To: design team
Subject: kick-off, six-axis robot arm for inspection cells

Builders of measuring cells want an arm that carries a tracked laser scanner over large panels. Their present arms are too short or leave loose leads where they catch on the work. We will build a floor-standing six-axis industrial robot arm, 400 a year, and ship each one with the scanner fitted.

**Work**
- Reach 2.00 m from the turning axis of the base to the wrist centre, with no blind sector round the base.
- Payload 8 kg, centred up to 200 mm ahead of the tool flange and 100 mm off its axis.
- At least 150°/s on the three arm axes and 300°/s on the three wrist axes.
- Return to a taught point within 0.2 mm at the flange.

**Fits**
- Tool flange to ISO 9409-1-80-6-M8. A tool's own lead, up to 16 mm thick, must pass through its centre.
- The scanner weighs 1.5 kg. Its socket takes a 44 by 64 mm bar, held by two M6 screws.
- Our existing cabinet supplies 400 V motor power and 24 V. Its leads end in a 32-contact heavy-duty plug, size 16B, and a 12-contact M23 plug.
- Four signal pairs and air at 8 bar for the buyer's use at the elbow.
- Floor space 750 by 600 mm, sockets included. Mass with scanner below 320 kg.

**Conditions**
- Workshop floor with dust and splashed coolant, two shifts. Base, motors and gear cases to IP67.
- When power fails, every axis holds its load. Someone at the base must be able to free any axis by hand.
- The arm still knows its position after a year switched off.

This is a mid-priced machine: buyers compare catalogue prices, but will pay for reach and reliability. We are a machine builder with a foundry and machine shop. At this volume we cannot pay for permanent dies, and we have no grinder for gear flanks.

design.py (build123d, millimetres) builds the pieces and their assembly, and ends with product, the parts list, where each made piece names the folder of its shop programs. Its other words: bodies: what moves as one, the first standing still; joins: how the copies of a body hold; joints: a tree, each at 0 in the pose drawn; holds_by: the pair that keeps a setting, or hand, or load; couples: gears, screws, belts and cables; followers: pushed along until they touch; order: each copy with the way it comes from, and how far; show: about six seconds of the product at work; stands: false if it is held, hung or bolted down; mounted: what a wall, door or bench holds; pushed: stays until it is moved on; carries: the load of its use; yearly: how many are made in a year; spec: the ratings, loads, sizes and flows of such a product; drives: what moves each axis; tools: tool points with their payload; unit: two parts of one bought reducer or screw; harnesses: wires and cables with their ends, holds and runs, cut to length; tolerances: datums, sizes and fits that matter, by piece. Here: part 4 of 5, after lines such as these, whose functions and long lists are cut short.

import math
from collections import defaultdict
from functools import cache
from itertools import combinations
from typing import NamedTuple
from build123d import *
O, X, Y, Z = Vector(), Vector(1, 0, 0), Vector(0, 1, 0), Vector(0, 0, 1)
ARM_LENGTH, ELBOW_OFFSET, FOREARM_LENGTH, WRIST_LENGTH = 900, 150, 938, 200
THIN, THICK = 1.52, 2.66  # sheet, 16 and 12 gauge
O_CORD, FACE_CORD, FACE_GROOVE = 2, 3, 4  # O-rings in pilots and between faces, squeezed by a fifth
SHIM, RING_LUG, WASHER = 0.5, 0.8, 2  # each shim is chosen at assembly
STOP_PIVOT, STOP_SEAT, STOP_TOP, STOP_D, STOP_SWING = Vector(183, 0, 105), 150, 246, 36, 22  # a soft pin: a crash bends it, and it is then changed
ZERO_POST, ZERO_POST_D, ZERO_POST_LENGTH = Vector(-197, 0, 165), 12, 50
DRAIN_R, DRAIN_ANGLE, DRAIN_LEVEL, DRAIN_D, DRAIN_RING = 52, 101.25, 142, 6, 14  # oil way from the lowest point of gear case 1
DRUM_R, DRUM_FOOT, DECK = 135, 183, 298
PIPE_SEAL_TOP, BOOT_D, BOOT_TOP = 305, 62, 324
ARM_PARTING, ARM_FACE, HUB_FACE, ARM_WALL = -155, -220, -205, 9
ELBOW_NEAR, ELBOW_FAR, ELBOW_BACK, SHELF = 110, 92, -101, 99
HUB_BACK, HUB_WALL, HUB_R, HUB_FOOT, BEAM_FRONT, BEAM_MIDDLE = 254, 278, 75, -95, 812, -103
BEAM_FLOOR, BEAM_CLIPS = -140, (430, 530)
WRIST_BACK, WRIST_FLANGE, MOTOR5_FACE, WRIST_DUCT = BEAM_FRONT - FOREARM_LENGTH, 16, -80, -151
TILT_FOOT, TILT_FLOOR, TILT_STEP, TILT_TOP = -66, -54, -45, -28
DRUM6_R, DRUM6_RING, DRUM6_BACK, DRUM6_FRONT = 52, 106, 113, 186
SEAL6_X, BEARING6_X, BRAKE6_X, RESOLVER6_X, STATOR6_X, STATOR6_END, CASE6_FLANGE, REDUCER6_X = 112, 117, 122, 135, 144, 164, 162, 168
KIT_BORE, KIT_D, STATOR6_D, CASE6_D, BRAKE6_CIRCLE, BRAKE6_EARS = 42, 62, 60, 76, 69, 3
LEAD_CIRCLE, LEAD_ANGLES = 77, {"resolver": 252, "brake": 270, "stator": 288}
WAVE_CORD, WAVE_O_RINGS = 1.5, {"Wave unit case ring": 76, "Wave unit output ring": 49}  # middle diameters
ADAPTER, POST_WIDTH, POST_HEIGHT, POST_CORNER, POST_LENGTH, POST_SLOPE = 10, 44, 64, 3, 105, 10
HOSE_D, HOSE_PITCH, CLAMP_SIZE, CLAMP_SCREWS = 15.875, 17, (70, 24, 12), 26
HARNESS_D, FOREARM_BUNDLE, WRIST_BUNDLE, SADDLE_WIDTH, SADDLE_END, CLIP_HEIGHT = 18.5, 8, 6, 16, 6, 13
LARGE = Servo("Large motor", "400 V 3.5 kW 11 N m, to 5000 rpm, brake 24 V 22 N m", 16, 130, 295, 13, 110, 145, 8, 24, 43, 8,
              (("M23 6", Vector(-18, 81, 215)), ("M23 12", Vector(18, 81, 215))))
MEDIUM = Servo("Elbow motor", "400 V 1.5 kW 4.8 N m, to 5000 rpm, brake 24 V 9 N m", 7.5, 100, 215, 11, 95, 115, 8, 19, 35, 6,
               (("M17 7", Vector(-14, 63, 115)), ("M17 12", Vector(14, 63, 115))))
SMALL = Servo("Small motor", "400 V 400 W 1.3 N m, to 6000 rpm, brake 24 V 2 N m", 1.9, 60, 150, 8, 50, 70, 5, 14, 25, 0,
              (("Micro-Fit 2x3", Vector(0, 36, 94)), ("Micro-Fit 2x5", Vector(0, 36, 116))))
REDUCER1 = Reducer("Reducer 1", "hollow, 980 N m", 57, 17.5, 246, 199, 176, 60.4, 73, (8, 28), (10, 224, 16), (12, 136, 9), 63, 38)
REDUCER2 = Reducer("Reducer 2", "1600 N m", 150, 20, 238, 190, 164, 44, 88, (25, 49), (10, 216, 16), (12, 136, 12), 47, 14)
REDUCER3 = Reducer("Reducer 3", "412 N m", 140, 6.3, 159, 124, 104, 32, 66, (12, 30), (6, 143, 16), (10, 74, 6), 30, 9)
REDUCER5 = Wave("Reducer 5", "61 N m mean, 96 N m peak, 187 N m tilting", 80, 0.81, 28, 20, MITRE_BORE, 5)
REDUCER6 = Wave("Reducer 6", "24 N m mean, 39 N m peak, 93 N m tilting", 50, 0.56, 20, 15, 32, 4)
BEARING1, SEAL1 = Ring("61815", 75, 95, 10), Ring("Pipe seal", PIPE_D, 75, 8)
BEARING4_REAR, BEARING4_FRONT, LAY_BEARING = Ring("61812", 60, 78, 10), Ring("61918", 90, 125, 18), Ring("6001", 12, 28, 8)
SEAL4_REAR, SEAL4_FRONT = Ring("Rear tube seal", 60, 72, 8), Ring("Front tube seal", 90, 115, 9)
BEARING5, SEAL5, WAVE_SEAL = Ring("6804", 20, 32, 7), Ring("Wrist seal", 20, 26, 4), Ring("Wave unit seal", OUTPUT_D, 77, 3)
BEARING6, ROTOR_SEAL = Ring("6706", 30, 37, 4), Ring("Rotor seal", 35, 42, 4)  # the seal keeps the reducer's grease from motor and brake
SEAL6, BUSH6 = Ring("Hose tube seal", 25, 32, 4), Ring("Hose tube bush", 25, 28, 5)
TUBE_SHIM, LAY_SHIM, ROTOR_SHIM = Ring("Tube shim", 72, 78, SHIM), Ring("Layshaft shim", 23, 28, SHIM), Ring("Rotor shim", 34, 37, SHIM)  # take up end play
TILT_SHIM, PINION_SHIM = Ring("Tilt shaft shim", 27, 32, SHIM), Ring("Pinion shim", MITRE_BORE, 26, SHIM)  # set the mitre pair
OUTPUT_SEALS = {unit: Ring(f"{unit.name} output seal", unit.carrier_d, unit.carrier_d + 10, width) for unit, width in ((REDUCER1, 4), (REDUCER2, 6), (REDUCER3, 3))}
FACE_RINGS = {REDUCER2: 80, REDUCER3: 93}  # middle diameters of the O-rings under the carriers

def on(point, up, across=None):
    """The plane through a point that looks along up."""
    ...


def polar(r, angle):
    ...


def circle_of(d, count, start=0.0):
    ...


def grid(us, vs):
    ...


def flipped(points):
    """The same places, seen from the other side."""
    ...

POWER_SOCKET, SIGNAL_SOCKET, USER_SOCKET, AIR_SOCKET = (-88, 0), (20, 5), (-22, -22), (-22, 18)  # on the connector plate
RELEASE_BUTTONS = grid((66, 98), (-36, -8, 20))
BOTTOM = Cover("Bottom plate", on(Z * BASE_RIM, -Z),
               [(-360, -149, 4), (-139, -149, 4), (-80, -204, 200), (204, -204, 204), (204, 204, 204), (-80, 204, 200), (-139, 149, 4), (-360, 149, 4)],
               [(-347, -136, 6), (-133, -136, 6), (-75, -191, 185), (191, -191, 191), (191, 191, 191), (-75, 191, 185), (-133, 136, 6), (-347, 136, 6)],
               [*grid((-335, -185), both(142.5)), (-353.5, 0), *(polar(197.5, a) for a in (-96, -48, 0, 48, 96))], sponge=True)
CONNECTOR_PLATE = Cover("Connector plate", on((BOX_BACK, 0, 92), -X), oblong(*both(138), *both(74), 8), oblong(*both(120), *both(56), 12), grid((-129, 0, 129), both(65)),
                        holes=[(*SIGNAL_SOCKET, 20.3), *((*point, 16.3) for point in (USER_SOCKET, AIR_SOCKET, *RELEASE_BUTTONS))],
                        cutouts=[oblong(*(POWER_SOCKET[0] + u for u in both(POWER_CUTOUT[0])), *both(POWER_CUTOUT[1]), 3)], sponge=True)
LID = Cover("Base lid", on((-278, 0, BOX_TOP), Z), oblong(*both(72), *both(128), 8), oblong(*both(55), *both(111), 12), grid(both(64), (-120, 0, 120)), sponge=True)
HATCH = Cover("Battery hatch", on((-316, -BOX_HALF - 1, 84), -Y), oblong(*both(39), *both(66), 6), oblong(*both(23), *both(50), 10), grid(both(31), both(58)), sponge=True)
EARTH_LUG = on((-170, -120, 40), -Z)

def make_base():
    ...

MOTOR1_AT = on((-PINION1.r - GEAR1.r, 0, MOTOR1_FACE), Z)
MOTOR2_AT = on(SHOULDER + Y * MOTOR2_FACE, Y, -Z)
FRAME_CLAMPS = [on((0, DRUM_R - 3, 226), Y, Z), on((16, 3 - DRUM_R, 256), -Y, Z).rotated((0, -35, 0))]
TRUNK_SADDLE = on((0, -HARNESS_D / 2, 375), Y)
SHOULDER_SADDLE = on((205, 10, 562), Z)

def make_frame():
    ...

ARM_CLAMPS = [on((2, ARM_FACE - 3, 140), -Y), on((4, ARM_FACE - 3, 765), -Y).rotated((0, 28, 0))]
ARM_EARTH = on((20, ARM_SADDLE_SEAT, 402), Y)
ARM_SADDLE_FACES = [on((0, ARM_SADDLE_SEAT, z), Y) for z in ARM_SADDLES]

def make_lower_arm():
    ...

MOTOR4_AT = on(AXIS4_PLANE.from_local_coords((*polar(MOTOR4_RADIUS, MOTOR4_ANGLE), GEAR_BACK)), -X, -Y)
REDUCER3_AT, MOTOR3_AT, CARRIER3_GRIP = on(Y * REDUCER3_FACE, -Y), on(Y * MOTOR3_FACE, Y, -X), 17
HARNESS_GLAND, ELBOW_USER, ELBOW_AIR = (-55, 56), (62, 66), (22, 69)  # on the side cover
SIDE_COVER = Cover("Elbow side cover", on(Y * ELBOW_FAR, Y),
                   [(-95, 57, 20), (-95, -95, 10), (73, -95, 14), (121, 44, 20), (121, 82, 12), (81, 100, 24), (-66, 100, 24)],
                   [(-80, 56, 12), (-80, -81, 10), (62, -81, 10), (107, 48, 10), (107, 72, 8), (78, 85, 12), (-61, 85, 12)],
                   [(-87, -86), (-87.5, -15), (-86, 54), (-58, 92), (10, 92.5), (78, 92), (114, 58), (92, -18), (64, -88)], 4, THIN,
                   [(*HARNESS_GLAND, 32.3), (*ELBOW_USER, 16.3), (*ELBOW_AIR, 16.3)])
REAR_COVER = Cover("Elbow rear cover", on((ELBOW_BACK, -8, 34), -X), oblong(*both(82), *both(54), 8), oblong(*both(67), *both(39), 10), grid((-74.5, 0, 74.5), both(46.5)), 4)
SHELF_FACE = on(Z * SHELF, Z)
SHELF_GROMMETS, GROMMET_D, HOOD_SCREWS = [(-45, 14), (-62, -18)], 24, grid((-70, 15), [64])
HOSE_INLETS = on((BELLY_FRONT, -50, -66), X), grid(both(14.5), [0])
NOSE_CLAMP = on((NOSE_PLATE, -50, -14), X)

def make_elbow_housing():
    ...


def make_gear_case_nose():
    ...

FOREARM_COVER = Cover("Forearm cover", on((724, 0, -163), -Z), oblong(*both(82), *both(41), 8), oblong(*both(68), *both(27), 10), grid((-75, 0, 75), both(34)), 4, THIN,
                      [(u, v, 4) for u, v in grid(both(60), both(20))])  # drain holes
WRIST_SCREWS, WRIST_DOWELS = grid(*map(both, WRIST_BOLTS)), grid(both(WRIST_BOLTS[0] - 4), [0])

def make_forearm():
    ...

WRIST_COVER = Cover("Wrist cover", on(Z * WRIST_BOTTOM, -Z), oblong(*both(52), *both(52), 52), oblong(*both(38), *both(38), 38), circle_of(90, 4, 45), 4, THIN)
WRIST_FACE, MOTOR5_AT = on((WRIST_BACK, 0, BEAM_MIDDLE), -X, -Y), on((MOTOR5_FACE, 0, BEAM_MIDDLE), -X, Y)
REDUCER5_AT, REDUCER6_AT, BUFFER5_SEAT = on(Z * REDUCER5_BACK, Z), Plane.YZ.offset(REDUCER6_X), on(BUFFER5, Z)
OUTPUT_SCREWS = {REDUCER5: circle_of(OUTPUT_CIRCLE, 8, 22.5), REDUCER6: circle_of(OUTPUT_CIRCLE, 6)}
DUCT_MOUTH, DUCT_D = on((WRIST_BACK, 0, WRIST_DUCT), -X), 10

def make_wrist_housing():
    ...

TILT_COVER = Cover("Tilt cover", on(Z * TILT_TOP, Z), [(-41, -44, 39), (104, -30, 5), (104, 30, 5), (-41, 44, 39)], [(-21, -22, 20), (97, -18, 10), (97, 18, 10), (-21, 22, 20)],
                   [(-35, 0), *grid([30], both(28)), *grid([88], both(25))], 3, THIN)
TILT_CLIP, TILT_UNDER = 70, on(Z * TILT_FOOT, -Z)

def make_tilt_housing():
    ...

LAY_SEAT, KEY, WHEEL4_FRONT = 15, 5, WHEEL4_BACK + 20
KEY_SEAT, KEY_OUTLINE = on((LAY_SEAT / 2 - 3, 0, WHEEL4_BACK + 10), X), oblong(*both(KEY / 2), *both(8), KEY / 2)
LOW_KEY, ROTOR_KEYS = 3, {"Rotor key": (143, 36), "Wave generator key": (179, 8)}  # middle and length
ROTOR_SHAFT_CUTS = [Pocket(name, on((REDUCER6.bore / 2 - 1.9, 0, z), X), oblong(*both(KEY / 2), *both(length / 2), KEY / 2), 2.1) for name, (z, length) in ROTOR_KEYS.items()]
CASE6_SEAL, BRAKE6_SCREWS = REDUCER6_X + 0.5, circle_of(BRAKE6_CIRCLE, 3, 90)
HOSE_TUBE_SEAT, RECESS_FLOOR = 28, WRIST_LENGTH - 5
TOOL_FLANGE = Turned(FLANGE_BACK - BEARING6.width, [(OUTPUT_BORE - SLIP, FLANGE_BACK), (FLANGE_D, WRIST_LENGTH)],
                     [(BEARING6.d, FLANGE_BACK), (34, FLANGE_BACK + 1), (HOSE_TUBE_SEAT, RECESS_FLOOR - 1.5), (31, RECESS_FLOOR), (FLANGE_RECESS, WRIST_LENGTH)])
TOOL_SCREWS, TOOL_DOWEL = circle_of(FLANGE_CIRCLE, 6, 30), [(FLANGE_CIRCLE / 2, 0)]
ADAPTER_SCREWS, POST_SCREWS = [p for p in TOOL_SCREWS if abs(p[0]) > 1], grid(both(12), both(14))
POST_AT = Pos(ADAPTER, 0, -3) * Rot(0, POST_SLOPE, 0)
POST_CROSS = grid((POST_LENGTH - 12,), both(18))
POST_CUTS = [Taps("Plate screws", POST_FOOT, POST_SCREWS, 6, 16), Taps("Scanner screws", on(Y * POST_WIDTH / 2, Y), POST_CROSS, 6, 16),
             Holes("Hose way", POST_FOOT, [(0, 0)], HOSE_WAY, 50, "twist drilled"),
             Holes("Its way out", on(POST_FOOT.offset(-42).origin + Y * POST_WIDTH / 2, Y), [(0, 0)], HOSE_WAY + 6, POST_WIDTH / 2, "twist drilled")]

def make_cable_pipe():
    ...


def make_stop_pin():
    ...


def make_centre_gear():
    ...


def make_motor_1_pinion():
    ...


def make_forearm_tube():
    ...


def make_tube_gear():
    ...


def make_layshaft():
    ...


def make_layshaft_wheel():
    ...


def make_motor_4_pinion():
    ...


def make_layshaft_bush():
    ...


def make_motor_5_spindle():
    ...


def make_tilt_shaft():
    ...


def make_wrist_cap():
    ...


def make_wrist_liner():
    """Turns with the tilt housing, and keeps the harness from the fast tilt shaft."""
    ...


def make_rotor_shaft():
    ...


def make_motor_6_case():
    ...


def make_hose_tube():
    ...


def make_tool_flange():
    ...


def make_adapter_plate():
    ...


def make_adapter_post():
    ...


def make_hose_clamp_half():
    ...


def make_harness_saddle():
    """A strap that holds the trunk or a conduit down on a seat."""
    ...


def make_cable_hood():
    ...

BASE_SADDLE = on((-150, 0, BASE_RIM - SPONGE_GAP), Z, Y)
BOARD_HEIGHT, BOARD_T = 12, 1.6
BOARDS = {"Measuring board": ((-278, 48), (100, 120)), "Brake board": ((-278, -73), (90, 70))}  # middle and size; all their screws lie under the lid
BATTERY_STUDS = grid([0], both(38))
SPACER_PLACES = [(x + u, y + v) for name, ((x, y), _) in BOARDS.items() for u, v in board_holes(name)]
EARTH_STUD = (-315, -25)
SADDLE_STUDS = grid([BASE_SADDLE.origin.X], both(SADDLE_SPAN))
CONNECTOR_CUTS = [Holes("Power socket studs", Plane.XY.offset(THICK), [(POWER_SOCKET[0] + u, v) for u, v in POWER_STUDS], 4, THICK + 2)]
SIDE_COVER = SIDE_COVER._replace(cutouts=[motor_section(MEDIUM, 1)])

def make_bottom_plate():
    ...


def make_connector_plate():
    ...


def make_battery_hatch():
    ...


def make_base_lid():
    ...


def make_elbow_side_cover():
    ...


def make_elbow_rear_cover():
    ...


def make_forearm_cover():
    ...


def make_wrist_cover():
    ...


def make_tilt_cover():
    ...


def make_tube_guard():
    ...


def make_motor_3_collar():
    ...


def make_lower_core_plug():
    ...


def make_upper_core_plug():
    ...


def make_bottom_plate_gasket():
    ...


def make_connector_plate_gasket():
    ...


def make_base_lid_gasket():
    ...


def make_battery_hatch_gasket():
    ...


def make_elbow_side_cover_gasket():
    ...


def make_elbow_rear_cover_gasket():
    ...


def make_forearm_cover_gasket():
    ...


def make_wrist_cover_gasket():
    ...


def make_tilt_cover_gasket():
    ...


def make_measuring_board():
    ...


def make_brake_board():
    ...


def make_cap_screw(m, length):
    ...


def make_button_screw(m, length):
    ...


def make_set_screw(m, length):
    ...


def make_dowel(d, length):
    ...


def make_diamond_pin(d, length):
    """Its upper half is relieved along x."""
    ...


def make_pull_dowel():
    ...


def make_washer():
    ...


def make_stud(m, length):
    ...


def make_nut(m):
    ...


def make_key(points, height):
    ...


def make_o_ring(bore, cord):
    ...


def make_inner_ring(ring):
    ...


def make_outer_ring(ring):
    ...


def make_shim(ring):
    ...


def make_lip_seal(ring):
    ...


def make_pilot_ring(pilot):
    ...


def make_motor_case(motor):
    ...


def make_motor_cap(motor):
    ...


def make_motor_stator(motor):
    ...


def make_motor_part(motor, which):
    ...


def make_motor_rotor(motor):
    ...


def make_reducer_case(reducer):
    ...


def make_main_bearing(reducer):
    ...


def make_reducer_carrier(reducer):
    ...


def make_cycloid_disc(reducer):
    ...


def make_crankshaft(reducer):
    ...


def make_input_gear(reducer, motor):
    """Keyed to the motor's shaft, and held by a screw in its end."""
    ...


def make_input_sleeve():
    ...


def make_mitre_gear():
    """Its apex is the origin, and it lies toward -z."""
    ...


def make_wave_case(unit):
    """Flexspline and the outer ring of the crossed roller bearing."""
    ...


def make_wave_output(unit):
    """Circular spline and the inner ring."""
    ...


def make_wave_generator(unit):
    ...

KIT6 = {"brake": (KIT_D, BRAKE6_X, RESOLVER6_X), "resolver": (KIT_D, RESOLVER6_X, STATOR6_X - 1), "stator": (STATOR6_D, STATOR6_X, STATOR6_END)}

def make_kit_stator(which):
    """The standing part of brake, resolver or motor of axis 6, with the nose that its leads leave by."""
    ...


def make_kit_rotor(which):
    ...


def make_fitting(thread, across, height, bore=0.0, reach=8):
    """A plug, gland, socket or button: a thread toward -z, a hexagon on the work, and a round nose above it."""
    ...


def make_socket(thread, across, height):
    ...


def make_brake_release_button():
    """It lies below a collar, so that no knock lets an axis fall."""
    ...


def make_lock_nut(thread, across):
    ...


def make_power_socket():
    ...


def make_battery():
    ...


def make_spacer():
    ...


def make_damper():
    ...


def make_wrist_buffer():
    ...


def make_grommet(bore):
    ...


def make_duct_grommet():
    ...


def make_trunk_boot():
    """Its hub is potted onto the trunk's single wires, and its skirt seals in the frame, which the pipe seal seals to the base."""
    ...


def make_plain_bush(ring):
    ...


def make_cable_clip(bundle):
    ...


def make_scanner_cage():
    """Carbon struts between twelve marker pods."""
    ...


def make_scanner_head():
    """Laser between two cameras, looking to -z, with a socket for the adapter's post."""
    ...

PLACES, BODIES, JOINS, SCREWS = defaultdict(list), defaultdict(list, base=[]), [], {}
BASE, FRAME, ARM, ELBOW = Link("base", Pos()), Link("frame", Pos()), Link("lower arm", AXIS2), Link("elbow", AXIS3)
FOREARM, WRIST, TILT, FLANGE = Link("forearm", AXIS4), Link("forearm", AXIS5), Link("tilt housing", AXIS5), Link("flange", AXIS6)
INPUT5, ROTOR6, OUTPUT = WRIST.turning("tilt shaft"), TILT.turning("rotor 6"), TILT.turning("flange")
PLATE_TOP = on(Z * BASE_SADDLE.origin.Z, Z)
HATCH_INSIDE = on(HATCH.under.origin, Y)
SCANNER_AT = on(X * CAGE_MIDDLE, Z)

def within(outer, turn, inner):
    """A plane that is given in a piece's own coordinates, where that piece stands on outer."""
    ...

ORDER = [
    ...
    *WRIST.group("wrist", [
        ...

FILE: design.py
        *TILT.group("tilt housing", [
            {"put": TILT.fit("Tilt housing")},
            TILT.put("Wrist cable clip", on((TILT_CLIP, 0, TILT_FLOOR), Z)), TILT.screws(4, 12, TILT_UNDER.offset(-4), [(TILT_CLIP, 0)]),
            TILT.put(BUSH6.name, Plane.YZ.offset(DRUM6_RING), travel=90, press="Tilt housing-1"), TILT.put(SEAL6.name, Plane.YZ.offset(SEAL6_X), travel=90, press="Tilt housing-1"),
            TILT.put(ROTOR_SHIM.name, Plane.YZ.offset(BEARING6_X - SHIM), travel=80),
            *TILT.group("motor 6", [
                {"put": TILT.fit("Motor 6 case", Plane.YZ)}, TILT.put(ROTOR_SEAL.name, on(X * (CASE6_SEAL + ROTOR_SEAL.width), -X), side=X, press="Motor 6 case-1"),
                TILT.put("Axis 6 stator", Plane.YZ, side=-X, glue="Motor 6 case-1"),
                *TILT.group("rotor 6", [
                    {"put": ROTOR6.fit("Rotor shaft", Plane.YZ)}, ROTOR6.put("Rotor key", within(Plane.YZ, 0, ROTOR_SHAFT_CUTS[0].floor)),
                    *(ROTOR6.put(f"Axis 6 {part}", Plane.YZ, side=-X, travel=60, press="Rotor shaft-1") for part in ("rotor", "resolver rotor", "brake hub")),
                    TILT.bearing(BEARING6, Plane.YZ.offset(BEARING6_X), ROTOR6, "Rotor shaft-1", -X, 15)], -X, 70),
                TILT.put("Axis 6 resolver", Plane.YZ, side=-X, glue="Motor 6 case-1"), TILT.put("Axis 6 brake", Plane.YZ, side=-X),
                TILT.screws(3, 8, on(X * (RESOLVER6_X - BRAKE6_EARS), -X), flipped(BRAKE6_SCREWS)),
                ROTOR6.put("Wave generator key", within(Plane.YZ, 0, ROTOR_SHAFT_CUTS[1].floor)), ROTOR6.put("Reducer 6 wave generator", REDUCER6_AT, press="Rotor shaft-1"),
                OUTPUT.bearing(BEARING6, Plane.YZ.offset(TOOL_FLANGE.start), ROTOR6, "Rotor shaft-1", X, 15)], X, 80),  # while the shaft's rear end can stand on an anvil
            *TILT.wave_unit(REDUCER6, REDUCER6_AT, OUTPUT, 25),
            *OUTPUT.group("flange", [{"put": OUTPUT.fit("Tool flange", Plane.YZ)}, OUTPUT.put("Hose tube", Plane.YZ, travel=110, press="Tool flange-1"),
                                     FLANGE.dowels(8, 20, Plane.YZ, TOOL_DOWEL, "Tool flange-1")], X, 100),
            OUTPUT.screws(4, 12, Plane.YZ.offset(RECESS_FLOOR), OUTPUT_SCREWS[REDUCER6])], Z, 40),
        TILT.screws(5, 16, on(Z * TILT_STEP, Z), OUTPUT_SCREWS[REDUCER5])], X, 190),
    WRIST.screws(6, 30, on((WRIST_BACK + WRIST_FLANGE, 0, BEAM_MIDDLE), X), WRIST_SCREWS),
    # Boards, sockets, what holds the harness, and the covers
    *(ELBOW.put(name, SHELF_FACE, [point], press="Elbow housing-1") for name, point in zip(("Wrist harness grommet", "Motor 4 grommet"), SHELF_GROMMETS)),
    ELBOW.put("Hose gland", *HOSE_INLETS),
    *(step for link, faces in ((FRAME, [TRUNK_SADDLE, SHOULDER_SADDLE]), (ARM, ARM_SADDLE_FACES)) for face in faces for step in link.saddle(face)),
    *(step for link, faces in ((FRAME, FRAME_CLAMPS), (ARM, ARM_CLAMPS), (ELBOW, [NOSE_CLAMP])) for face in faces for step in link.hose_clamp(face)),
    *(link.screws(5, 10, face.offset(RING_LUG), [(0, 0)], "Button") for link, face in ((BASE, EARTH_LUG), (ARM, ARM_EARTH))),
    *BASE.cover(BOTTOM, BASE.studs(3, 8, PLATE_TOP, SPACER_PLACES, "Bottom plate-1"), BASE.studs(5, 12, PLATE_TOP, [EARTH_STUD, *SADDLE_STUDS], "Bottom plate-1"),
                BASE.put("Spacer", PLATE_TOP, SPACER_PLACES), *(BASE.put(name, PLATE_TOP.offset(BOARD_HEIGHT), [middle]) for name, (middle, _) in BOARDS.items()),
                BASE.screws(3, 6, PLATE_TOP.offset(BOARD_HEIGHT + BOARD_T), SPACER_PLACES, "Button"), BASE.nuts(5, PLATE_TOP.offset(RING_LUG), [EARTH_STUD]),
                BASE.put("Harness saddle", BASE_SADDLE), BASE.nuts(5, PLATE_TOP.offset(THIN), SADDLE_STUDS)),
    *BASE.cover(CONNECTOR_PLATE, BASE.studs(4, 12, CONNECTOR_PLATE.top, CONNECTOR_CUTS[0].points, "Connector plate-1"),
                BASE.put("Power socket", CONNECTOR_PLATE.top, [POWER_SOCKET]), BASE.nuts(4, CONNECTOR_PLATE.top.offset(4), CONNECTOR_CUTS[0].points),
                *BASE.bulkhead("Signal socket", 20, CONNECTOR_PLATE, SIGNAL_SOCKET), *BASE.bulkhead("User socket", 16, CONNECTOR_PLATE, USER_SOCKET),
                *BASE.bulkhead("Air fitting", 16, CONNECTOR_PLATE, AIR_SOCKET), *BASE.bulkhead("Brake release button", 16, CONNECTOR_PLATE, *RELEASE_BUTTONS)),
    *ELBOW.cover(SIDE_COVER, ELBOW.put("Motor 3 collar", SIDE_COVER.top, glue="Elbow side cover-1"), *ELBOW.bulkhead("Harness gland", 32, SIDE_COVER, HARNESS_GLAND),
                 *ELBOW.bulkhead("User socket", 16, SIDE_COVER, ELBOW_USER), *ELBOW.bulkhead("Air fitting", 16, SIDE_COVER, ELBOW_AIR)),
    *ELBOW.cover(REAR_COVER), ELBOW.put("Cable hood", SHELF_FACE), ELBOW.screws(4, 8, SHELF_FACE.offset(THIN), HOOD_SCREWS, "Button"),
    *FOREARM.cover(FOREARM_COVER), *WRIST.cover(WRIST_COVER), *TILT.cover(TILT_COVER),
    *BASE.cover(HATCH, BASE.studs(3, 10, HATCH_INSIDE, BATTERY_STUDS, "Battery hatch-1"), BASE.put("Battery", HATCH_INSIDE), BASE.nuts(3, HATCH_INSIDE.offset(3), BATTERY_STUDS)),
    *BASE.cover(LID),
    # Scanner
    *FLANGE.group("adapter", [{"put": FLANGE.fit("Adapter plate", Plane.YZ)}, FLANGE.put("Adapter post", Plane(POST_AT), side=X), FLANGE.screws(6, 20, on(X * 3, -X), POST_SCREWS)], X, 30),
    FLANGE.screws(8, 16, Plane.YZ.offset(ADAPTER - 4), ADAPTER_SCREWS),
    FLANGE.step(FLANGE.fit("Scanner head", SCANNER_AT) + FLANGE.fit("Scanner cage", SCANNER_AT), Plane(POST_AT).x_dir, 60),
    FLANGE.screws(6, 20, within(Plane(POST_AT), 0, POST_CUTS[1].face.offset(6)), POST_CROSS),
]


# ======== Wiring ========
# The controller, with the six drivers, the stop button and the contactors that it opens, stands in a cabinet of its own and is left out.
# Rails: motor phases, 400 V from those drivers by the power socket (7 A for axes 1 and 2, 3.2 A for 3, 1 A for 4 and 5, 0.7 A for 6; three times that at peak);
#   brakes, 24 V 3.1 A from the cabinet by the power socket to the brake board; measuring, 24 V 0.3 A by the signal socket to the measuring board,
#   which makes its own 3.3 V, and counts turns on 0.2 mA from the 7.2 V battery while the cabinet is off.
# The cabinet fuses these rails. Base, bottom plate and lower arm have an earth wire each; every other link is earthed by the motor that it carries.
# The main harness takes each motor's phases and earth from the power socket, its brake from the brake board, and its resolver from the measuring board.
#   The forearm harness plugs onto it behind the elbow's rear cover, and the wrist harness onto that above the forearm's cover.
#   The user's signals and air run outside the arm, in the two black conduits.
# All that twists is fine single wires and thin pairs that lie loose; the loops outside the castings run in conduit.
# Power and resolver have a plug each. Each pair's screen has a pin in every plug, and is earthed at the measuring board only.
BRAKE_AMPS, MOTOR_AMPS = (0.85, 0.85, 0.55, 0.3, 0.3, 0.25), (7, 7, 3.2, 1, 1, 0.7)
MOTOR_WIRES, FLEX = ("1.5 mm2", "1.5 mm2", "0.75 mm2", "AWG22", "AWG22", "AWG22"), "{} {} PTFE flex 600 V"
PHASES = (("U", "black"), ("V", "brown"), ("W", "grey"), ("PE", "green-yellow"))
LINK_NETS, BRAKE_SUPPLY = ["+24V", "0V", "RX+", "RX-", "TX+", "TX-"], ["BRAKE_24V", "BRAKE_0V", "RELEASE", "BRAKE_0V"]
CORES = ("white", "brown", "green", "yellow", "grey", "pink", "blue", "red")


def resolver_nets(axis):
    return [f"EXC{1 + axis // 4}", "0V", "SCREEN", f"SIN{axis}+", f"SIN{axis}-", "SCREEN", f"COS{axis}+", f"COS{axis}-", "SCREEN"]


def motor_wires(axis, start, end):
    """Phases, earth and brake, between two lists of pins."""
    wires = [(phase + str(axis) * (phase != "PE"), MOTOR_WIRES[axis - 1], colour, MOTOR_AMPS[axis - 1] * (phase != "PE")) for phase, colour in PHASES]
    wires += [(net, "AWG22", colour, BRAKE_AMPS[axis - 1]) for net, colour in ((f"BRAKE{axis}", "red"), ("BRAKE_0V", "blue"))]
    return [[net, a, b, FLEX.format(size, colour), amps] for (net, size, colour, amps), a, b in zip(wires, start, end)]


def pins(plug, first=1, count=6):
    return [f"{plug}.{first + k}" for k in range(count)]


def cable(kind, d, nets, start, end, first=(1, 1), amps=0.05, colours=CORES):
    return {"kind": kind, "d": d, "from": start, "to": end, "cores": [[net, str(first[0] + k), str(first[1] + k), colours[k], amps] for k, net in enumerate(nets)]}


def pairs(nets, start, end, first=(1, 1), amps=0.05):
    """Three nets to a pair: its cores, and the drain wire of its screen."""
    return [cable("2x0.08 screened twisted pair PTFE robot cable", 2, nets[3 * k:3 * k + 3], start, end, [pin + 3 * k for pin in first], amps, (*CORES[2 * k:2 * k + 2], "silver"))
            for k in range(len(nets) // 3)]


def end(link, copy, by, plane, **more):
    return {"on": copy, "by": by, "at": link.at(plane.origin), "out": link.way(plane.z_dir), "row": link.way(plane.x_dir), **more}


def behind(link, copy, by, cover, point, depth, **more):
    """The inner end of a socket or button in a cover."""
    return end(link, copy, by, on(cover.top.from_local_coords((*point, -depth)), -cover.seat.z_dir), **more)


def contacts(link, cover, point, depth, places):
    return {str(k): link.at(cover.top.from_local_coords((point[0] + u, point[1] + v, -depth))) for k, (u, v) in enumerate(places, 1)}


def motor_ends(axis, link, copy, motor, plane, **more):
    return {f"{kind}{axis}": end(link, copy, plug, within(plane, 0, on(mouth, -X, Z) if motor is SMALL else on(mouth, -Z)), keyed=LABELLED, **more)
            for kind, (plug, mouth) in zip("mr", motor.sockets)}


def inline_ends(link, copy, plugs, way, other, **more):
    return {name: end(link, copy, plug, on(point, way, Z), mates=f"{other}.{name}", **more) for name, (plug, point) in plugs.items()}


def hold(link, point, along, **by):
    return {"at": link.at(point), "along": link.way(along), **by}


def under_saddle(link, number, face):
    return hold(link, face.offset(HARNESS_D / 2).origin, face.y_dir, by=f"Harness saddle-{number}")


def user_end(link, copy, cover, point):
    return behind(link, copy, "solder", cover, point, 14, pins=contacts(link, cover, point, 14, circle_of(8, 12)))


CLAMPS = [(FRAME, FRAME_CLAMPS[0], 1), (FRAME, FRAME_CLAMPS[1], 1), (ARM, ARM_CLAMPS[0], -1), (ARM, ARM_CLAMPS[1], -1), (ELBOW, NOSE_CLAMP, 1)]  # and the side of conduit a
CONDUITS, CONDUIT_LENGTHS = {"a": 1, "b": -1}, {"a": (195, 480, 400, 637, 478, 95), "b": (220, 488, 422, 629, 472, 95)}
ELBOW_PLUGS = {"m56": ("Micro-Fit 2x6", (-80, -8, -20)), "r56": ("Micro-Fit 2x9", (-80, -8, 8))}  # pairs behind the elbow's rear cover
WRIST_PLUGS = {"m6": ("M12 power 6", (640, 12, BEAM_FLOOR + 10)), "r6": ("M12 12", (640, -10, BEAM_FLOOR + 9))}  # sealed pairs above the forearm's cover
LABELLED, REAR_OPEN = "a label with the axis, and a lead that reaches no other motor", "Elbow rear cover gasket-1"
USER_NETS = [net for k in range(1, 5) for net in (f"USER{k}A", f"USER{k}B", f"USER{k}_SCREEN")]


def conduit_holds(name, side):
    holds = {f"{name}{k}": hold(link, face.from_local_coords((side * hand * HOSE_PITCH / 2, 0, CLAMP_SIZE[2])), face.y_dir, by=f"Hose clamp half-{2 * k}")
             for k, (link, face, hand) in enumerate(CLAMPS, 1)}
    return holds | {f"{name}6": hold(ELBOW, HOSE_INLETS[0].from_local_coords((*HOSE_INLETS[1][side > 0], 4)), X, by=f"Hose gland-{1 + (side > 0)}")}


def conduit_runs(name, side):
    """Round the back of the frame, under the shoulder, up the lower arm, and round the front of the elbow into its belly."""
    c, d, lengths = [f"{name}{k}" for k in range(7)], side * HOSE_PITCH / 2, CONDUIT_LENGTHS[name]
    ways = [[(60 - d, 122, 305), (52 - d, 138, 245 + d)],
            [(*polar(DRUM_R + 11, angle), z + d) for angle, z in ((112, 226), (135, 226), (157, 226), (180, 226), (202, 224), (225, 220), (250, 222))],
            [(125 - d, -222, 318 + d), ARM.at(-12 - d, -238, -20)],
            [ARM.at(x - d, ARM_FACE - 13, z) for x, z in ((3, 250), (4, 380), (0, 500), (-12, 640), (-12, 715))],
            [ELBOW.at(80, -215 + d, -20 + d), ELBOW.at(165, -140 + d, 45 + d), ELBOW.at(196, -70 + d, 35 + d)], []]
    return [{"via": [c[k] if k else "user", lengths[k], *way, c[k + 1]], "cover": "conduit 12"} for k, way in enumerate(ways)]


HARNESSES = [
    {"name": "Wrist", "after": "Wrist cable clip-1",
     "ends": {**inline_ends(FOREARM, "Forearm-1", WRIST_PLUGS, X, "Forearm", fitted_in_place=True, after="Hose gland-2"),
              **{part: end(TILT, f"Axis 6 {part}-1", "solder", on((KIT6[part][1], *polar(LEAD_CIRCLE / 2, angle)), -X), pitch=0.8 if part == "resolver" else 1.4)
                 for part, angle in LEAD_ANGLES.items()}},
     "holds": {"duct": hold(WRIST, DUCT_MOUTH.offset(-5).origin, X, by="Duct grommet-1", after="Hose gland-2"),
               "clip": hold(TILT, (TILT_CLIP, 0, TILT_FLOOR + CLIP_HEIGHT), X, by="Wrist cable clip-1", after="Hose gland-2")},
     "runs": [["m6", 136, FOREARM.at(730, 8, -154), "duct"], ["r6", 142, FOREARM.at(730, -8, -154), "duct"],
              {"via": ["duct", 292, *(WRIST.at(x, 0, z) for x, z in ((-40, -152), (-20, -154), (-6, -150), (1, -138), (-1, -55), (5, -39), (26, -33))), "clip"], "cover": "sleeve"},
              ["clip", 54, "brake"], ["clip", 70, "resolver"], ["clip", 80, "stator"]],
     "wires": motor_wires(6, pins("m6"), pins("stator", 1, 4) + pins("brake", 1, 2)),
     "cables": pairs(resolver_nets(6), "r6", "resolver")},
    # It lies untwisted with axis 4 at zero. Its clips are put on beforehand, and drawn down by their screws from outside
    {"name": "Forearm", "after": "Hose gland-2",
     "ends": {**inline_ends(ELBOW, "Elbow housing-1", ELBOW_PLUGS, -Y, "Main", after=REAR_OPEN), **inline_ends(FOREARM, "Forearm-1", WRIST_PLUGS, -X, "Wrist"),
              **motor_ends(5, WRIST, "Small motor case-2", SMALL, MOTOR5_AT)},
     "holds": {"grommet": hold(ELBOW, (*SHELF_GROMMETS[0], SHELF - 3.5), Z, by="Wrist harness grommet-1"),
               **{f"clip {k}": hold(FOREARM, (x, 0, BEAM_FLOOR + CLIP_HEIGHT), X, by=f"Forearm cable clip-{k}") for k, x in enumerate(BEAM_CLIPS, 1)}},
     "runs": [["m56", 190, ELBOW.at(-70, -56, 14), ELBOW.at(-54, -8, 60), "grommet"], ["r56", 155, ELBOW.at(-70, -50, 30), ELBOW.at(-50, -10, 58), "grommet"],
              {"via": ["grommet", 570, ELBOW.at(20, 0, ELBOW_OFFSET), FOREARM.at(280, 0, 0), FOREARM.at(350, 0, -80), "clip 1", 101, "clip 2"], "cover": "sleeve"},
              *({"via": ["clip 2", length, FOREARM.at(640, -36, -124), FOREARM.at(710, -39, -128), name], "cover": "sleeve"} for name, length in (("m5", 262), ("r5", 242))),
              ["clip 2", 68, "m6"], ["clip 2", 74, "r6"]],
     "wires": [*motor_wires(5, pins("m56"), pins("m5")), *motor_wires(6, pins("m56", 7), pins("m6"))],
     "cables": [*pairs(resolver_nets(5), "r56", "r5"), *pairs(resolver_nets(6), "r56", "r6", (10, 1))]},
    {"name": "Main", "after": "Hose gland-2",
     "ends": {"power": behind(BASE, "Power socket-1", "spring", CONNECTOR_PLATE, POWER_SOCKET, 12,
                              pins=contacts(BASE, CONNECTOR_PLATE, POWER_SOCKET, 12, grid(range(-9, 10, 6), range(-28, 29, 8)))),
              "earth": end(BASE, "Bottom plate-1", "ring M5", on(PLATE_TOP.from_local_coords(EARTH_STUD), X, Z)),
              "base earth": end(BASE, "Base-1", "ring M5", on(EARTH_LUG.origin, -X, -Z)), "arm earth": end(ARM, "Lower arm-1", "ring M5", on(ARM_EARTH.origin, -Z, Y)),
              "supply": {"board": "Brake board-1", "ref": "J1"}, "brakes": {"board": "Brake board-1", "ref": "J2"},
              "arm resolvers": {"board": "Measuring board-1", "ref": "J1", "keyed": "labels"}, "wrist resolvers": {"board": "Measuring board-1", "ref": "J2", "keyed": "labels"},
              "user in": user_end(BASE, "User socket-1", CONNECTOR_PLATE, USER_SOCKET), "user out": user_end(ELBOW, "User socket-2", SIDE_COVER, ELBOW_USER),
              "air in": behind(BASE, "Air fitting-1", "fitting", CONNECTOR_PLATE, AIR_SOCKET, 14), "air out": behind(ELBOW, "Air fitting-2", "fitting", SIDE_COVER, ELBOW_AIR, 14),
              **motor_ends(1, FRAME, "Large motor case-1", LARGE, MOTOR1_AT), **motor_ends(2, FRAME, "Large motor case-2", LARGE, MOTOR2_AT),
              **motor_ends(3, ELBOW, "Elbow motor case-1", MEDIUM, MOTOR3_AT, after=REAR_OPEN), **motor_ends(4, ELBOW, "Small motor case-1", SMALL, MOTOR4_AT, after=REAR_OPEN),
              **inline_ends(ELBOW, "Elbow housing-1", ELBOW_PLUGS, Y, "Forearm", after=REAR_OPEN)},
     "holds": {"box": hold(BASE, (-200, 0, 26), X), "base": under_saddle(BASE, 5, BASE_SADDLE), "boot": hold(FRAME, Z * (BOOT_TOP - 7), Z, by="Trunk boot-1"),
               "frame": under_saddle(FRAME, 1, TRUNK_SADDLE), "user": hold(FRAME, (40, 95, 385), -Z), "shoulder": under_saddle(FRAME, 2, SHOULDER_SADDLE),
               **{f"arm {k}": under_saddle(ARM, k + 2, face) for k, face in enumerate(ARM_SADDLE_FACES, 1)},
               "gland": hold(ELBOW, SIDE_COVER.top.from_local_coords((*HARNESS_GLAND, 8)), Y, by="Harness gland-1", after=REAR_OPEN),
               "grommet": hold(ELBOW, (*SHELF_GROMMETS[1], SHELF - 3.5), Z, by="Motor 4 grommet-1", after=REAR_OPEN),
               **{key: place for conduit in CONDUITS.items() for key, place in conduit_holds(*conduit).items()}},
     "runs": [{"via": ["power", 215, "box"], "cover": "ties"}, ["power", 125, "supply"], ["power", 150, "earth"], ["power", 225, (-280, -112, 75), "base earth"], ["brakes", 130, "box"],
              ["arm resolvers", 175, (-255, 20, 80), (-262, 2, 48), "box"], ["wrist resolvers", 200, (-250, 62, 82), (-258, 16, 48), "box"],
              ["user in", 200, "box"], ["air in", 190, "box"],
              ["box", 52, "base"], {"via": ["base", 530, (-60, 25, 20), (20, 45, 30), (35, 15, 80), (0, 0, 140), "boot", 58, "frame"], "cover": "braid"},
              *({"via": ["frame", length, (-8, 45, 420), (-50, 105, 385), (x, 92, 395), name], "cover": "sleeve"} for name, length, x in (("m1", 330, -135), ("r1", 295, -104))),
              *({"via": ["frame", length, (25, 25, z), (65, 80, z), name], "cover": "sleeve"} for name, length, z in (("m2", 215, 458), ("r2", 185, 427))),
              {"via": ["frame", 160, (18, 45, 430), "user"], "cover": "sleeve"}, *(run for conduit in CONDUITS.items() for run in conduit_runs(*conduit)),
              ["a6", 178, ELBOW.at(70, 10, -66), "user out"], ["b6", 225, ELBOW.at(40, -30, -72), "air out"],
              {"via": ["frame", 420, (-3, 0, 490), (10, 15, 550), (70, 55, 574), (150, 78, 574), (195, 62, 570), "shoulder",
                       600, (175, -55, 585), (100, -45, 600), (30, 10, 625), (0, 0, 690), ARM.at(-20, -80, 280), ARM.at(0, -150, 285), "arm 1"], "cover": "grey conduit 14"},
              {"via": ["arm 1", 206, "arm 2", 730, ARM.at(0, -120, 640), ARM.at(0, 80, 650), ARM.at(-30, 190, 760), "gland"], "cover": "grey conduit 14"}, ["arm 1", 41, "arm earth"],
              {"via": ["gland", 300, ELBOW.at(-48, -30, 66), ELBOW.at(-15, -66, 66), "m3"], "cover": "ties"}, ["gland", 260, ELBOW.at(-56, -20, 64), ELBOW.at(-36, -52, 64), "r3"],
              {"via": ["gland", 220, ELBOW.at(-60, 10, 58), "grommet"], "cover": "ties"}, ["gland", 160, "m56"], ["gland", 135, "r56"],
              *({"via": ["grommet", 100, name], "cover": "sleeve"} for name in ("m4", "r4"))],
     "wires": [*(wire for n, to in enumerate((pins("m1"), pins("m2"), pins("m3"), pins("m4"), pins("m56"), pins("m56", 7)), 1)
                 for wire in motor_wires(n, [*pins("power", 4 * n - 3, 4), f"brakes.{n}", f"brakes.{n + 6}"], to)),
               *([net, f"power.{24 + k}", f"supply.{k}", f"AWG20 {'blue' if '0V' in net else 'red'} 600 V", 3.1] for k, net in enumerate(BRAKE_SUPPLY, 1)),
               ["PE", "power.29", "earth.1", "2.5 mm2 green-yellow"], ["PE", "power.30", "base earth.1", "2.5 mm2 green-yellow"],
               ["PE", "power.31", "arm earth.1", FLEX.format("1.5 mm2", "green-yellow")]],
     "cables": [*(pair for n, to in enumerate(("r1", "r2", "r3", "r4", "r56", "r56"), 1)
                  for pair in pairs(resolver_nets(n), "arm resolvers" if n < 4 else "wrist resolvers", to, ((n - 1) % 3 * 9 + 1, 10 if n == 6 else 1))),
                *pairs(USER_NETS, "user in", "user out", amps=0.5),
                {"kind": "PU hose 6x4", "d": 6, "from": "air in", "to": "air out"}]},
    {"name": "Link", "after": "Connector plate-1",
     "ends": {"socket": behind(BASE, "Signal socket-1", "solder", CONNECTOR_PLATE, SIGNAL_SOCKET, 14, pins=contacts(BASE, CONNECTOR_PLATE, SIGNAL_SOCKET, 14, circle_of(10, 6))),
              "board": {"board": "Measuring board-1", "ref": "J3"}},
     "runs": [["socket", 132, "board"]], "cables": [cable("6x0.14 screened cable", 4.9, LINK_NETS, "socket", "board", amps=0.3)]},
    {"name": "Buttons", "after": "Connector plate-1",
     "ends": {"board": {"board": "Brake board-1", "ref": "J3"},
              **{f"s{n}": behind(BASE, f"Brake release button-{n}", "solder", CONNECTOR_PLATE, point, 24, pitch=6) for n, point in enumerate(RELEASE_BUTTONS, 1)}},
     "holds": {"fan": hold(BASE, (-275, 50, 120), Y)},
     "runs": [{"via": ["board", 225, (-272, -60, 120), "fan"], "cover": "ties"}, *(["fan", 110, f"s{n}"] for n in range(1, 7))],
     "wires": [[net, f"board.{2 * n - 2 + k}", f"s{n}.{k}", f"AWG24 {colour}", BRAKE_AMPS[n - 1]]
               for n in range(1, 7) for k, net, colour in ((1, "BUTTONS", "red"), (2, f"BUTTON{n}", "white"))]},
    {"name": "Battery", "after": "Battery hatch gasket-1",
     "ends": {"pack": end(BASE, "Battery-1", "lead", HATCH_INSIDE.offset(22), pitch=3), "board": {"board": "Measuring board-1", "ref": "BT1"}},
     "runs": [{"via": ["pack", 200, (-325, -60, 40), "board"], "cover": "twisted"}],
     "wires": [["BATTERY", "pack.1", "board.1", "AWG24 red", 0.05], ["0V", "pack.2", "board.2", "AWG24 black", 0.05]]},
]


def copies(name, piece):
    return [place * piece for place in PLACES[name]]


if __name__ == "__main__":
    assembly = Compound(children=[
        *copies("Base", make_base()),  # Base
        *copies("Stop pin", make_stop_pin()),  # Stop pin
        *copies("Stop pin O-ring", make_pilot_ring(STOP_D)),  # Stop pin O-ring
        *copies("Pull dowel", make_pull_dowel()),  # Pull dowel
        *copies("Drain O-ring", make_o_ring(DRAIN_RING - 2 * O_CORD, O_CORD)),  # Drain O-ring
        *copies("Frame", make_frame()),  # Frame
        *copies("Pipe seal", make_lip_seal(SEAL1)),  # Pipe seal
        *copies("Reducer 1 case", make_reducer_case(REDUCER1)),  # Reducer 1 case
        *copies("Reducer 1 carrier", make_reducer_carrier(REDUCER1)),  # Reducer 1 carrier
        *copies("Reducer 1 crankshaft", make_crankshaft(REDUCER1)),  # Reducer 1 crankshaft
        *copies("Reducer 1 main bearing", make_main_bearing(REDUCER1)),  # Reducer 1 main bearing
        *copies("Reducer 1 cycloid disc", make_cycloid_disc(REDUCER1)),  # Reducer 1 cycloid disc
        *copies("Reducer 1 input sleeve", make_input_sleeve()),  # Reducer 1 input sleeve
        *copies("Centre gear", make_centre_gear()),  # Centre gear
        *copies("Bearing 61815 outer ring", make_outer_ring(BEARING1)),  # Bearing 61815 outer ring
        *copies("Bearing 61815 inner ring", make_inner_ring(BEARING1)),  # Bearing 61815 inner ring
        *copies("Reducer 1 output seal", make_lip_seal(OUTPUT_SEALS[REDUCER1])),  # Reducer 1 output seal
        *copies("Reducer 1 O-ring", make_pilot_ring(REDUCER1.pilot_d)),  # Reducer 1 O-ring
        *copies("Oil plug", make_fitting(10, 13, 4)),  # Oil plug
        *copies("Damper", make_damper()),  # Damper
        *copies("Cable pipe", make_cable_pipe()),  # Cable pipe
        *copies("Pipe O-ring", make_pilot_ring(REDUCER1.bore)),  # Pipe O-ring
        *copies("Trunk boot", make_trunk_boot()),  # Trunk boot
        *copies("Large motor case", make_motor_case(LARGE)),  # Large motor case
        *copies("Large motor cap", make_motor_cap(LARGE)),  # Large motor cap
        *copies("Large motor stator", make_motor_stator(LARGE)),  # Large motor stator
        *copies("Large motor brake", make_motor_part(LARGE, "brake")),  # Large motor brake
        *copies("Large motor resolver", make_motor_part(LARGE, "resolver")),  # Large motor resolver
        *copies("Large motor bearing", make_motor_part(LARGE, "front")),  # Large motor bearing
        *copies("Large motor rotor", make_motor_rotor(LARGE)),  # Large motor rotor
        *copies("Large motor O-ring", make_pilot_ring(LARGE.pilot)),  # Large motor O-ring
        *copies("Motor 1 pinion", make_motor_1_pinion()),  # Motor 1 pinion
        *copies("Reducer 2 face ring", make_o_ring(FACE_RINGS[REDUCER2] - FACE_CORD, FACE_CORD)),  # Reducer 2 face ring
        *copies("Lower arm", make_lower_arm()),  # Lower arm
        *copies("Reducer 2 case", make_reducer_case(REDUCER2)),  # Reducer 2 case
        *copies("Reducer 2 carrier", make_reducer_carrier(REDUCER2)),  # Reducer 2 carrier
        *copies("Reducer 2 crankshaft", make_crankshaft(REDUCER2)),  # Reducer 2 crankshaft
        *copies("Reducer 2 main bearing", make_main_bearing(REDUCER2)),  # Reducer 2 main bearing
        *copies("Reducer 2 cycloid disc", make_cycloid_disc(REDUCER2)),  # Reducer 2 cycloid disc
        *copies("Reducer 2 output seal", make_lip_seal(OUTPUT_SEALS[REDUCER2])),  # Reducer 2 output seal
        *copies("Reducer 2 O-ring", make_pilot_ring(REDUCER2.pilot_d)),  # Reducer 2 O-ring
        *copies("Reducer 3 case", make_reducer_case(REDUCER3)),  # Reducer 3 case
        *copies("Reducer 3 carrier", make_reducer_carrier(REDUCER3)),  # Reducer 3 carrier
        *copies("Reducer 3 crankshaft", make_crankshaft(REDUCER3)),  # Reducer 3 crankshaft
        *copies("Reducer 3 main bearing", make_main_bearing(REDUCER3)),  # Reducer 3 main bearing
        *copies("Reducer 3 cycloid disc", make_cycloid_disc(REDUCER3)),  # Reducer 3 cycloid disc
        *copies("Reducer 3 output seal", make_lip_seal(OUTPUT_SEALS[REDUCER3])),  # Reducer 3 output seal
        *copies("Reducer 3 O-ring", make_pilot_ring(REDUCER3.pilot_d)),  # Reducer 3 O-ring
        *copies("Lower core plug", make_lower_core_plug()),  # Lower core plug
        *copies("Upper core plug", make_upper_core_plug()),  # Upper core plug
        *copies("Reducer 2 input gear", make_input_gear(REDUCER2, LARGE)),  # Reducer 2 input gear
        *copies("Elbow housing", make_elbow_housing()),  # Elbow housing
        *copies("Reducer 3 face ring", make_o_ring(FACE_RINGS[REDUCER3] - FACE_CORD, FACE_CORD)),  # Reducer 3 face ring
        *copies("Tube shim", make_shim(TUBE_SHIM)),  # Tube shim
        *copies("Layshaft shim", make_shim(LAY_SHIM)),  # Layshaft shim
        *copies("Bearing 61812 outer ring", make_outer_ring(BEARING4_REAR)),  # Bearing 61812 outer ring
        *copies("Bearing 61812 inner ring", make_inner_ring(BEARING4_REAR)),  # Bearing 61812 inner ring
        *copies("Layshaft", make_layshaft()),  # Layshaft
        *copies("Key", make_key(KEY_OUTLINE, KEY)),  # Key
        *copies("Layshaft bush", make_layshaft_bush()),  # Layshaft bush
        *copies("Layshaft wheel", make_layshaft_wheel()),  # Layshaft wheel
        *copies("Bearing 6001 outer ring", make_outer_ring(LAY_BEARING)),  # Bearing 6001 outer ring
        *copies("Bearing 6001 inner ring", make_inner_ring(LAY_BEARING)),  # Bearing 6001 inner ring
        *copies("Forearm tube", make_forearm_tube()),  # Forearm tube
        *copies("Tube gear", make_tube_gear()),  # Tube gear
        *copies("Bearing 61918 outer ring", make_outer_ring(BEARING4_FRONT)),  # Bearing 61918 outer ring
        *copies("Bearing 61918 inner ring", make_inner_ring(BEARING4_FRONT)),  # Bearing 61918 inner ring
        *copies("Gear case nose", make_gear_case_nose()),  # Gear case nose
        *copies("Front tube seal", make_lip_seal(SEAL4_FRONT)),  # Front tube seal
        *copies("Rear tube seal", make_lip_seal(SEAL4_REAR)),  # Rear tube seal
        *copies("Tube guard", make_tube_guard()),  # Tube guard
        *copies("Small motor case", make_motor_case(SMALL)),  # Small motor case
        *copies("Small motor cap", make_motor_cap(SMALL)),  # Small motor cap
        *copies("Small motor stator", make_motor_stator(SMALL)),  # Small motor stator
        *copies("Small motor brake", make_motor_part(SMALL, "brake")),  # Small motor brake
        *copies("Small motor resolver", make_motor_part(SMALL, "resolver")),  # Small motor resolver
        *copies("Small motor bearing", make_motor_part(SMALL, "front")),  # Small motor bearing
        *copies("Small motor rotor", make_motor_rotor(SMALL)),  # Small motor rotor
        *copies("Small motor O-ring", make_pilot_ring(SMALL.pilot)),  # Small motor O-ring
        *copies("Motor 4 pinion", make_motor_4_pinion()),  # Motor 4 pinion
        *copies("Washer M10", make_washer()),  # Washer M10
        *copies("Elbow motor case", make_motor_case(MEDIUM)),  # Elbow motor case
        *copies("Elbow motor cap", make_motor_cap(MEDIUM)),  # Elbow motor cap
        *copies("Elbow motor stator", make_motor_stator(MEDIUM)),  # Elbow motor stator
        *copies("Elbow motor brake", make_motor_part(MEDIUM, "brake")),  # Elbow motor brake
        *copies("Elbow motor resolver", make_motor_part(MEDIUM, "resolver")),  # Elbow motor resolver
        *copies("Elbow motor bearing", make_motor_part(MEDIUM, "front")),  # Elbow motor bearing
        *copies("Elbow motor rotor", make_motor_rotor(MEDIUM)),  # Elbow motor rotor
        *copies("Elbow motor O-ring", make_pilot_ring(MEDIUM.pilot)),  # Elbow motor O-ring
        *copies("Reducer 3 input gear", make_input_gear(REDUCER3, MEDIUM)),  # Reducer 3 input gear
        *copies("Forearm", make_forearm()),  # Forearm

        *copies("Forearm cable clip", make_cable_clip(FOREARM_BUNDLE)),  # Forearm cable clip
        *copies("Wrist housing", make_wrist_housing()),  # Wrist housing
        *copies("Duct grommet", make_duct_grommet()),  # Duct grommet
        *copies("Wrist buffer", make_wrist_buffer()),  # Wrist buffer
        *copies("Tilt shaft shim", make_shim(TILT_SHIM)),  # Tilt shaft shim
        *copies("Tilt shaft", make_tilt_shaft()),  # Tilt shaft
        *copies("Wrist cap", make_wrist_cap()),  # Wrist cap
        *copies("Wrist liner", make_wrist_liner()),  # Wrist liner
        *copies("Wrist seal", make_lip_seal(SEAL5)),  # Wrist seal
        *copies("Reducer 5 flexspline", make_wave_case(REDUCER5)),  # Reducer 5 flexspline
        *copies("Reducer 5 circular spline", make_wave_output(REDUCER5)),  # Reducer 5 circular spline
        *copies("Reducer 5 wave generator", make_wave_generator(REDUCER5)),  # Reducer 5 wave generator
        *copies("Wave unit seal", make_lip_seal(WAVE_SEAL)),  # Wave unit seal
        *copies("Wave unit case ring", make_o_ring(WAVE_O_RINGS["Wave unit case ring"] - WAVE_CORD, WAVE_CORD)),  # Wave unit case ring
        *copies("Wave unit output ring", make_o_ring(WAVE_O_RINGS["Wave unit output ring"] - WAVE_CORD, WAVE_CORD)),  # Wave unit output ring
        *copies("Motor 5 spindle", make_motor_5_spindle()),  # Motor 5 spindle
        *copies("Pinion shim", make_shim(PINION_SHIM)),  # Pinion shim
        *copies("Mitre gear", make_mitre_gear()),  # Mitre gear
        *copies("Tilt housing", make_tilt_housing()),  # Tilt housing
        *copies("Wrist cable clip", make_cable_clip(WRIST_BUNDLE)),  # Wrist cable clip
        *copies("Rotor shim", make_shim(ROTOR_SHIM)),  # Rotor shim
        *copies("Bearing 6804 outer ring", make_outer_ring(BEARING5)),  # Bearing 6804 outer ring
        *copies("Bearing 6804 inner ring", make_inner_ring(BEARING5)),  # Bearing 6804 inner ring
        *copies("Bearing 6706 outer ring", make_outer_ring(BEARING6)),  # Bearing 6706 outer ring
        *copies("Bearing 6706 inner ring", make_inner_ring(BEARING6)),  # Bearing 6706 inner ring
        *copies("Motor 6 case", make_motor_6_case()),  # Motor 6 case
        *copies("Rotor seal", make_lip_seal(ROTOR_SEAL)),  # Rotor seal
        *copies("Axis 6 brake", make_kit_stator("brake")),  # Axis 6 brake
        *copies("Axis 6 resolver", make_kit_stator("resolver")),  # Axis 6 resolver
        *copies("Axis 6 stator", make_kit_stator("stator")),  # Axis 6 stator
        *copies("Rotor shaft", make_rotor_shaft()),  # Rotor shaft
        *copies("Rotor key", make_key(ROTOR_SHAFT_CUTS[0].points, LOW_KEY)),  # Rotor key
        *copies("Wave generator key", make_key(ROTOR_SHAFT_CUTS[1].points, LOW_KEY)),  # Wave generator key
        *copies("Axis 6 brake hub", make_kit_rotor("brake")),  # Axis 6 brake hub
        *copies("Axis 6 resolver rotor", make_kit_rotor("resolver")),  # Axis 6 resolver rotor
        *copies("Axis 6 rotor", make_kit_rotor("stator")),  # Axis 6 rotor
        *copies("Reducer 6 flexspline", make_wave_case(REDUCER6)),  # Reducer 6 flexspline
        *copies("Reducer 6 circular spline", make_wave_output(REDUCER6)),  # Reducer 6 circular spline
        *copies("Reducer 6 wave generator", make_wave_generator(REDUCER6)),  # Reducer 6 wave generator
        *copies("Tool flange", make_tool_flange()),  # Tool flange
        *copies("Hose tube", make_hose_tube()),  # Hose tube
        *copies("Hose tube seal", make_lip_seal(SEAL6)),  # Hose tube seal
        *copies("Hose tube bush", make_plain_bush(BUSH6)),  # Hose tube bush
        *copies("Wrist harness grommet", make_grommet(FOREARM_BUNDLE)),  # Wrist harness grommet
        *copies("Motor 4 grommet", make_grommet(WRIST_BUNDLE)),  # Motor 4 grommet
        *copies("Hose gland", make_fitting(20, 24, 16, 16.4)),  # Hose gland
        *copies("Harness saddle", make_harness_saddle()),  # Harness saddle
        *copies("Hose clamp half", make_hose_clamp_half()),  # Hose clamp half
        *copies("Spacer", make_spacer()),  # Spacer
        *copies("Measuring board", make_measuring_board()),  # Measuring board
        *copies("Brake board", make_brake_board()),  # Brake board
        *copies("Bottom plate", make_bottom_plate()),  # Bottom plate
        *copies("Bottom plate gasket", make_bottom_plate_gasket()),  # Bottom plate gasket
        *copies("Power socket", make_power_socket()),  # Power socket
        *copies("Signal socket", make_socket(20, 27, 26)),  # Signal socket
        *copies("Lock nut M20", make_lock_nut(20, 24)),  # Lock nut M20
        *copies("User socket", make_socket(16, 19, 14)),  # User socket
        *copies("Lock nut M16", make_lock_nut(16, 20)),  # Lock nut M16
        *copies("Air fitting", make_fitting(16, 19, 14, 4, 14)),  # Air fitting
        *copies("Brake release button", make_brake_release_button()),  # Brake release button
        *copies("Connector plate", make_connector_plate()),  # Connector plate
        *copies("Connector plate gasket", make_connector_plate_gasket()),  # Connector plate gasket
        *copies("Motor 3 collar", make_motor_3_collar()),  # Motor 3 collar
        *copies("Harness gland", make_fitting(32, 36, 24, HARNESS_D)),  # Harness gland
        *copies("Lock nut M32", make_lock_nut(32, 36)),  # Lock nut M32
        *copies("Elbow side cover", make_elbow_side_cover()),  # Elbow side cover
        *copies("Elbow side cover gasket", make_elbow_side_cover_gasket()),  # Elbow side cover gasket
        *copies("Elbow rear cover", make_elbow_rear_cover()),  # Elbow rear cover
        *copies("Elbow rear cover gasket", make_elbow_rear_cover_gasket()),  # Elbow rear cover gasket
        *copies("Cable hood", make_cable_hood()),  # Cable hood
        *copies("Forearm cover", make_forearm_cover()),  # Forearm cover
        *copies("Forearm cover gasket", make_forearm_cover_gasket()),  # Forearm cover gasket
        *copies("Wrist cover", make_wrist_cover()),  # Wrist cover
        *copies("Wrist cover gasket", make_wrist_cover_gasket()),  # Wrist cover gasket
        *copies("Tilt cover", make_tilt_cover()),  # Tilt cover
        *copies("Tilt cover gasket", make_tilt_cover_gasket()),  # Tilt cover gasket
        *copies("Battery", make_battery()),  # Battery
        *copies("Battery hatch", make_battery_hatch()),  # Battery hatch
        *copies("Battery hatch gasket", make_battery_hatch_gasket()),  # Battery hatch gasket
        *copies("Base lid", make_base_lid()),  # Base lid
        *copies("Base lid gasket", make_base_lid_gasket()),  # Base lid gasket
        *copies("Adapter plate", make_adapter_plate()),  # Adapter plate
        *copies("Adapter post", make_adapter_post()),  # Adapter post
        *copies("Scanner head", make_scanner_head()),  # Scanner head
        *copies("Scanner cage", make_scanner_cage()),  # Scanner cage
        *copies("Button screw M3x6", make_button_screw(3, 6)),  # Button screw M3x6
        *copies("Button screw M3x8", make_button_screw(3, 8)),  # Button screw M3x8
        *copies("Button screw M4x8", make_button_screw(4, 8)),  # Button screw M4x8
        *copies("Button screw M4x10", make_button_screw(4, 10)),  # Button screw M4x10
        *copies("Button screw M4x16", make_button_screw(4, 16)),  # Button screw M4x16
        *copies("Button screw M5x10", make_button_screw(5, 10)),  # Button screw M5x10
        *copies("Button screw M5x12", make_button_screw(5, 12)),  # Button screw M5x12
        *copies("Cap screw M3x8", make_cap_screw(3, 8)),  # Cap screw M3x8
        *copies("Cap screw M3x20", make_cap_screw(3, 20)),  # Cap screw M3x20
        *copies("Cap screw M3x25", make_cap_screw(3, 25)),  # Cap screw M3x25
        *copies("Cap screw M4x12", make_cap_screw(4, 12)),  # Cap screw M4x12
        *copies("Cap screw M5x12", make_cap_screw(5, 12)),  # Cap screw M5x12
        *copies("Cap screw M5x16", make_cap_screw(5, 16)),  # Cap screw M5x16
        *copies("Cap screw M5x20", make_cap_screw(5, 20)),  # Cap screw M5x20
        *copies("Cap screw M5x25", make_cap_screw(5, 25)),  # Cap screw M5x25
        *copies("Cap screw M6x20", make_cap_screw(6, 20)),  # Cap screw M6x20
        *copies("Cap screw M6x30", make_cap_screw(6, 30)),  # Cap screw M6x30
        *copies("Cap screw M8x16", make_cap_screw(8, 16)),  # Cap screw M8x16
        *copies("Cap screw M8x25", make_cap_screw(8, 25)),  # Cap screw M8x25
        *copies("Cap screw M8x35", make_cap_screw(8, 35)),  # Cap screw M8x35
        *copies("Cap screw M10x25", make_cap_screw(10, 25)),  # Cap screw M10x25
        *copies("Cap screw M10x30", make_cap_screw(10, 30)),  # Cap screw M10x30
        *copies("Cap screw M10x35", make_cap_screw(10, 35)),  # Cap screw M10x35
        *copies("Cap screw M12x45", make_cap_screw(12, 45)),  # Cap screw M12x45
        *copies("Dowel 12x50", make_dowel(ZERO_POST_D, ZERO_POST_LENGTH)),  # Dowel 12x50
        *copies("Dowel 8x20", make_dowel(8, 20)),  # Dowel 8x20
        *copies("Diamond pin 8x20", make_diamond_pin(8, 20)),  # Diamond pin 8x20
        *copies("Nut M3", make_nut(3)),  # Nut M3
        *copies("Nut M4", make_nut(4)),  # Nut M4
        *copies("Nut M5", make_nut(5)),  # Nut M5
        *copies("Set screw M5x6", make_set_screw(5, 6)),  # Set screw M5x6
        *copies("Set screw M3x4", make_set_screw(3, 4)),  # Set screw M3x4
        *copies("Stud M3x8", make_stud(3, 8)),  # Stud M3x8
        *copies("Stud M3x10", make_stud(3, 10)),  # Stud M3x10
        *copies("Stud M4x12", make_stud(4, 12)),  # Stud M4x12
        *copies("Stud M5x12", make_stud(5, 12)),  # Stud M5x12
    ])

PAINT = "#cbcbc5 paint"
MADE = [
    ("ductile iron", PAINT, ["Base", "Frame", "Lower arm"]),
    ("aluminium A356", PAINT, ["Elbow housing", "Gear case nose", "Forearm", "Wrist housing", "Tilt housing"]),
    ("case-hardening steel 16MnCr5", "steel", ["Centre gear", "Motor 1 pinion", "Tube gear", "Layshaft", "Layshaft wheel", "Motor 4 pinion"]),
    ("alloy steel 42CrMo4", "steel", ["Forearm tube", "Tilt shaft", "Rotor shaft", "Motor 5 spindle"]),
    ("alloy steel 42CrMo4", "nickel", ["Tool flange"]),
    ("steel C45", "zinc steel", ["Cable pipe"]),
    ("steel C45", "nickel", ["Hose tube"]),
    ("steel C45", PAINT, ["Stop pin"]),
    ("PA6", "white plastic", ["Wrist liner"]),
    ("aluminium 6061-T6", "aluminium", ["Hose clamp half", "Wrist cap", "Motor 6 case", "Layshaft bush"]),
    ("aluminium 6061-T6", "#2c2c2c paint", ["Adapter plate", "Adapter post"]),
    ("steel DC01", PAINT, ["Bottom plate", "Connector plate", "Base lid", "Battery hatch", "Cable hood", "Lower core plug", "Upper core plug"]),
    ("steel DC01", "zinc steel", ["Harness saddle"]),
    ("aluminium 5052-H32", PAINT, ["Elbow side cover", "Elbow rear cover", "Forearm cover", "Wrist cover", "Tilt cover"]),
    ("aluminium 5052-H32", "#2c2c2c paint", ["Tube guard"]),
    ("foam", "black rubber", [f"{cover.name} gasket" for cover in (BOTTOM, CONNECTOR_PLATE, LID, HATCH)]),
    ("rubber NBR", "black rubber", [f"{cover.name} gasket" for cover in (SIDE_COVER, REAR_COVER, FOREARM_COVER, WRIST_COVER, TILT_COVER)]),
    ("rubber NBR", "black rubber", ["Motor 3 collar"]),
    ("FR4", "green", list(BOARDS)),
]
PIECES = {name: {"folder": name.lower().replace(" ", "_"), "material": material, "finish": finish} for material, finish, names in MADE for name in names}
PIECES |= {name: {"bought": standard} for name, standard in SCREWS.items()}
PIECES |= {f"Dowel {size}": {"bought": f"ISO2338 {size}"} for size in ("8x20", "12x50")}
PIECES |= {f"Set screw {size}": {"bought": f"ISO4026 {size}"} for size in ("M3x4", "M5x6")} | {"Washer M10": {"bought": "ISO7089 M10"}}


def buy(name, what, grams, finish="steel", material="steel", **more):
    PIECES[name] = {"bought": what, "grams": round(grams, 1), "finish": finish, "material": material, **more}


def thread(male, d, pitch, z0, z1):
    return {"male": male, "d": d, "pitch": pitch, "from": [0, 0, z0], "to": [0, 0, z1]}
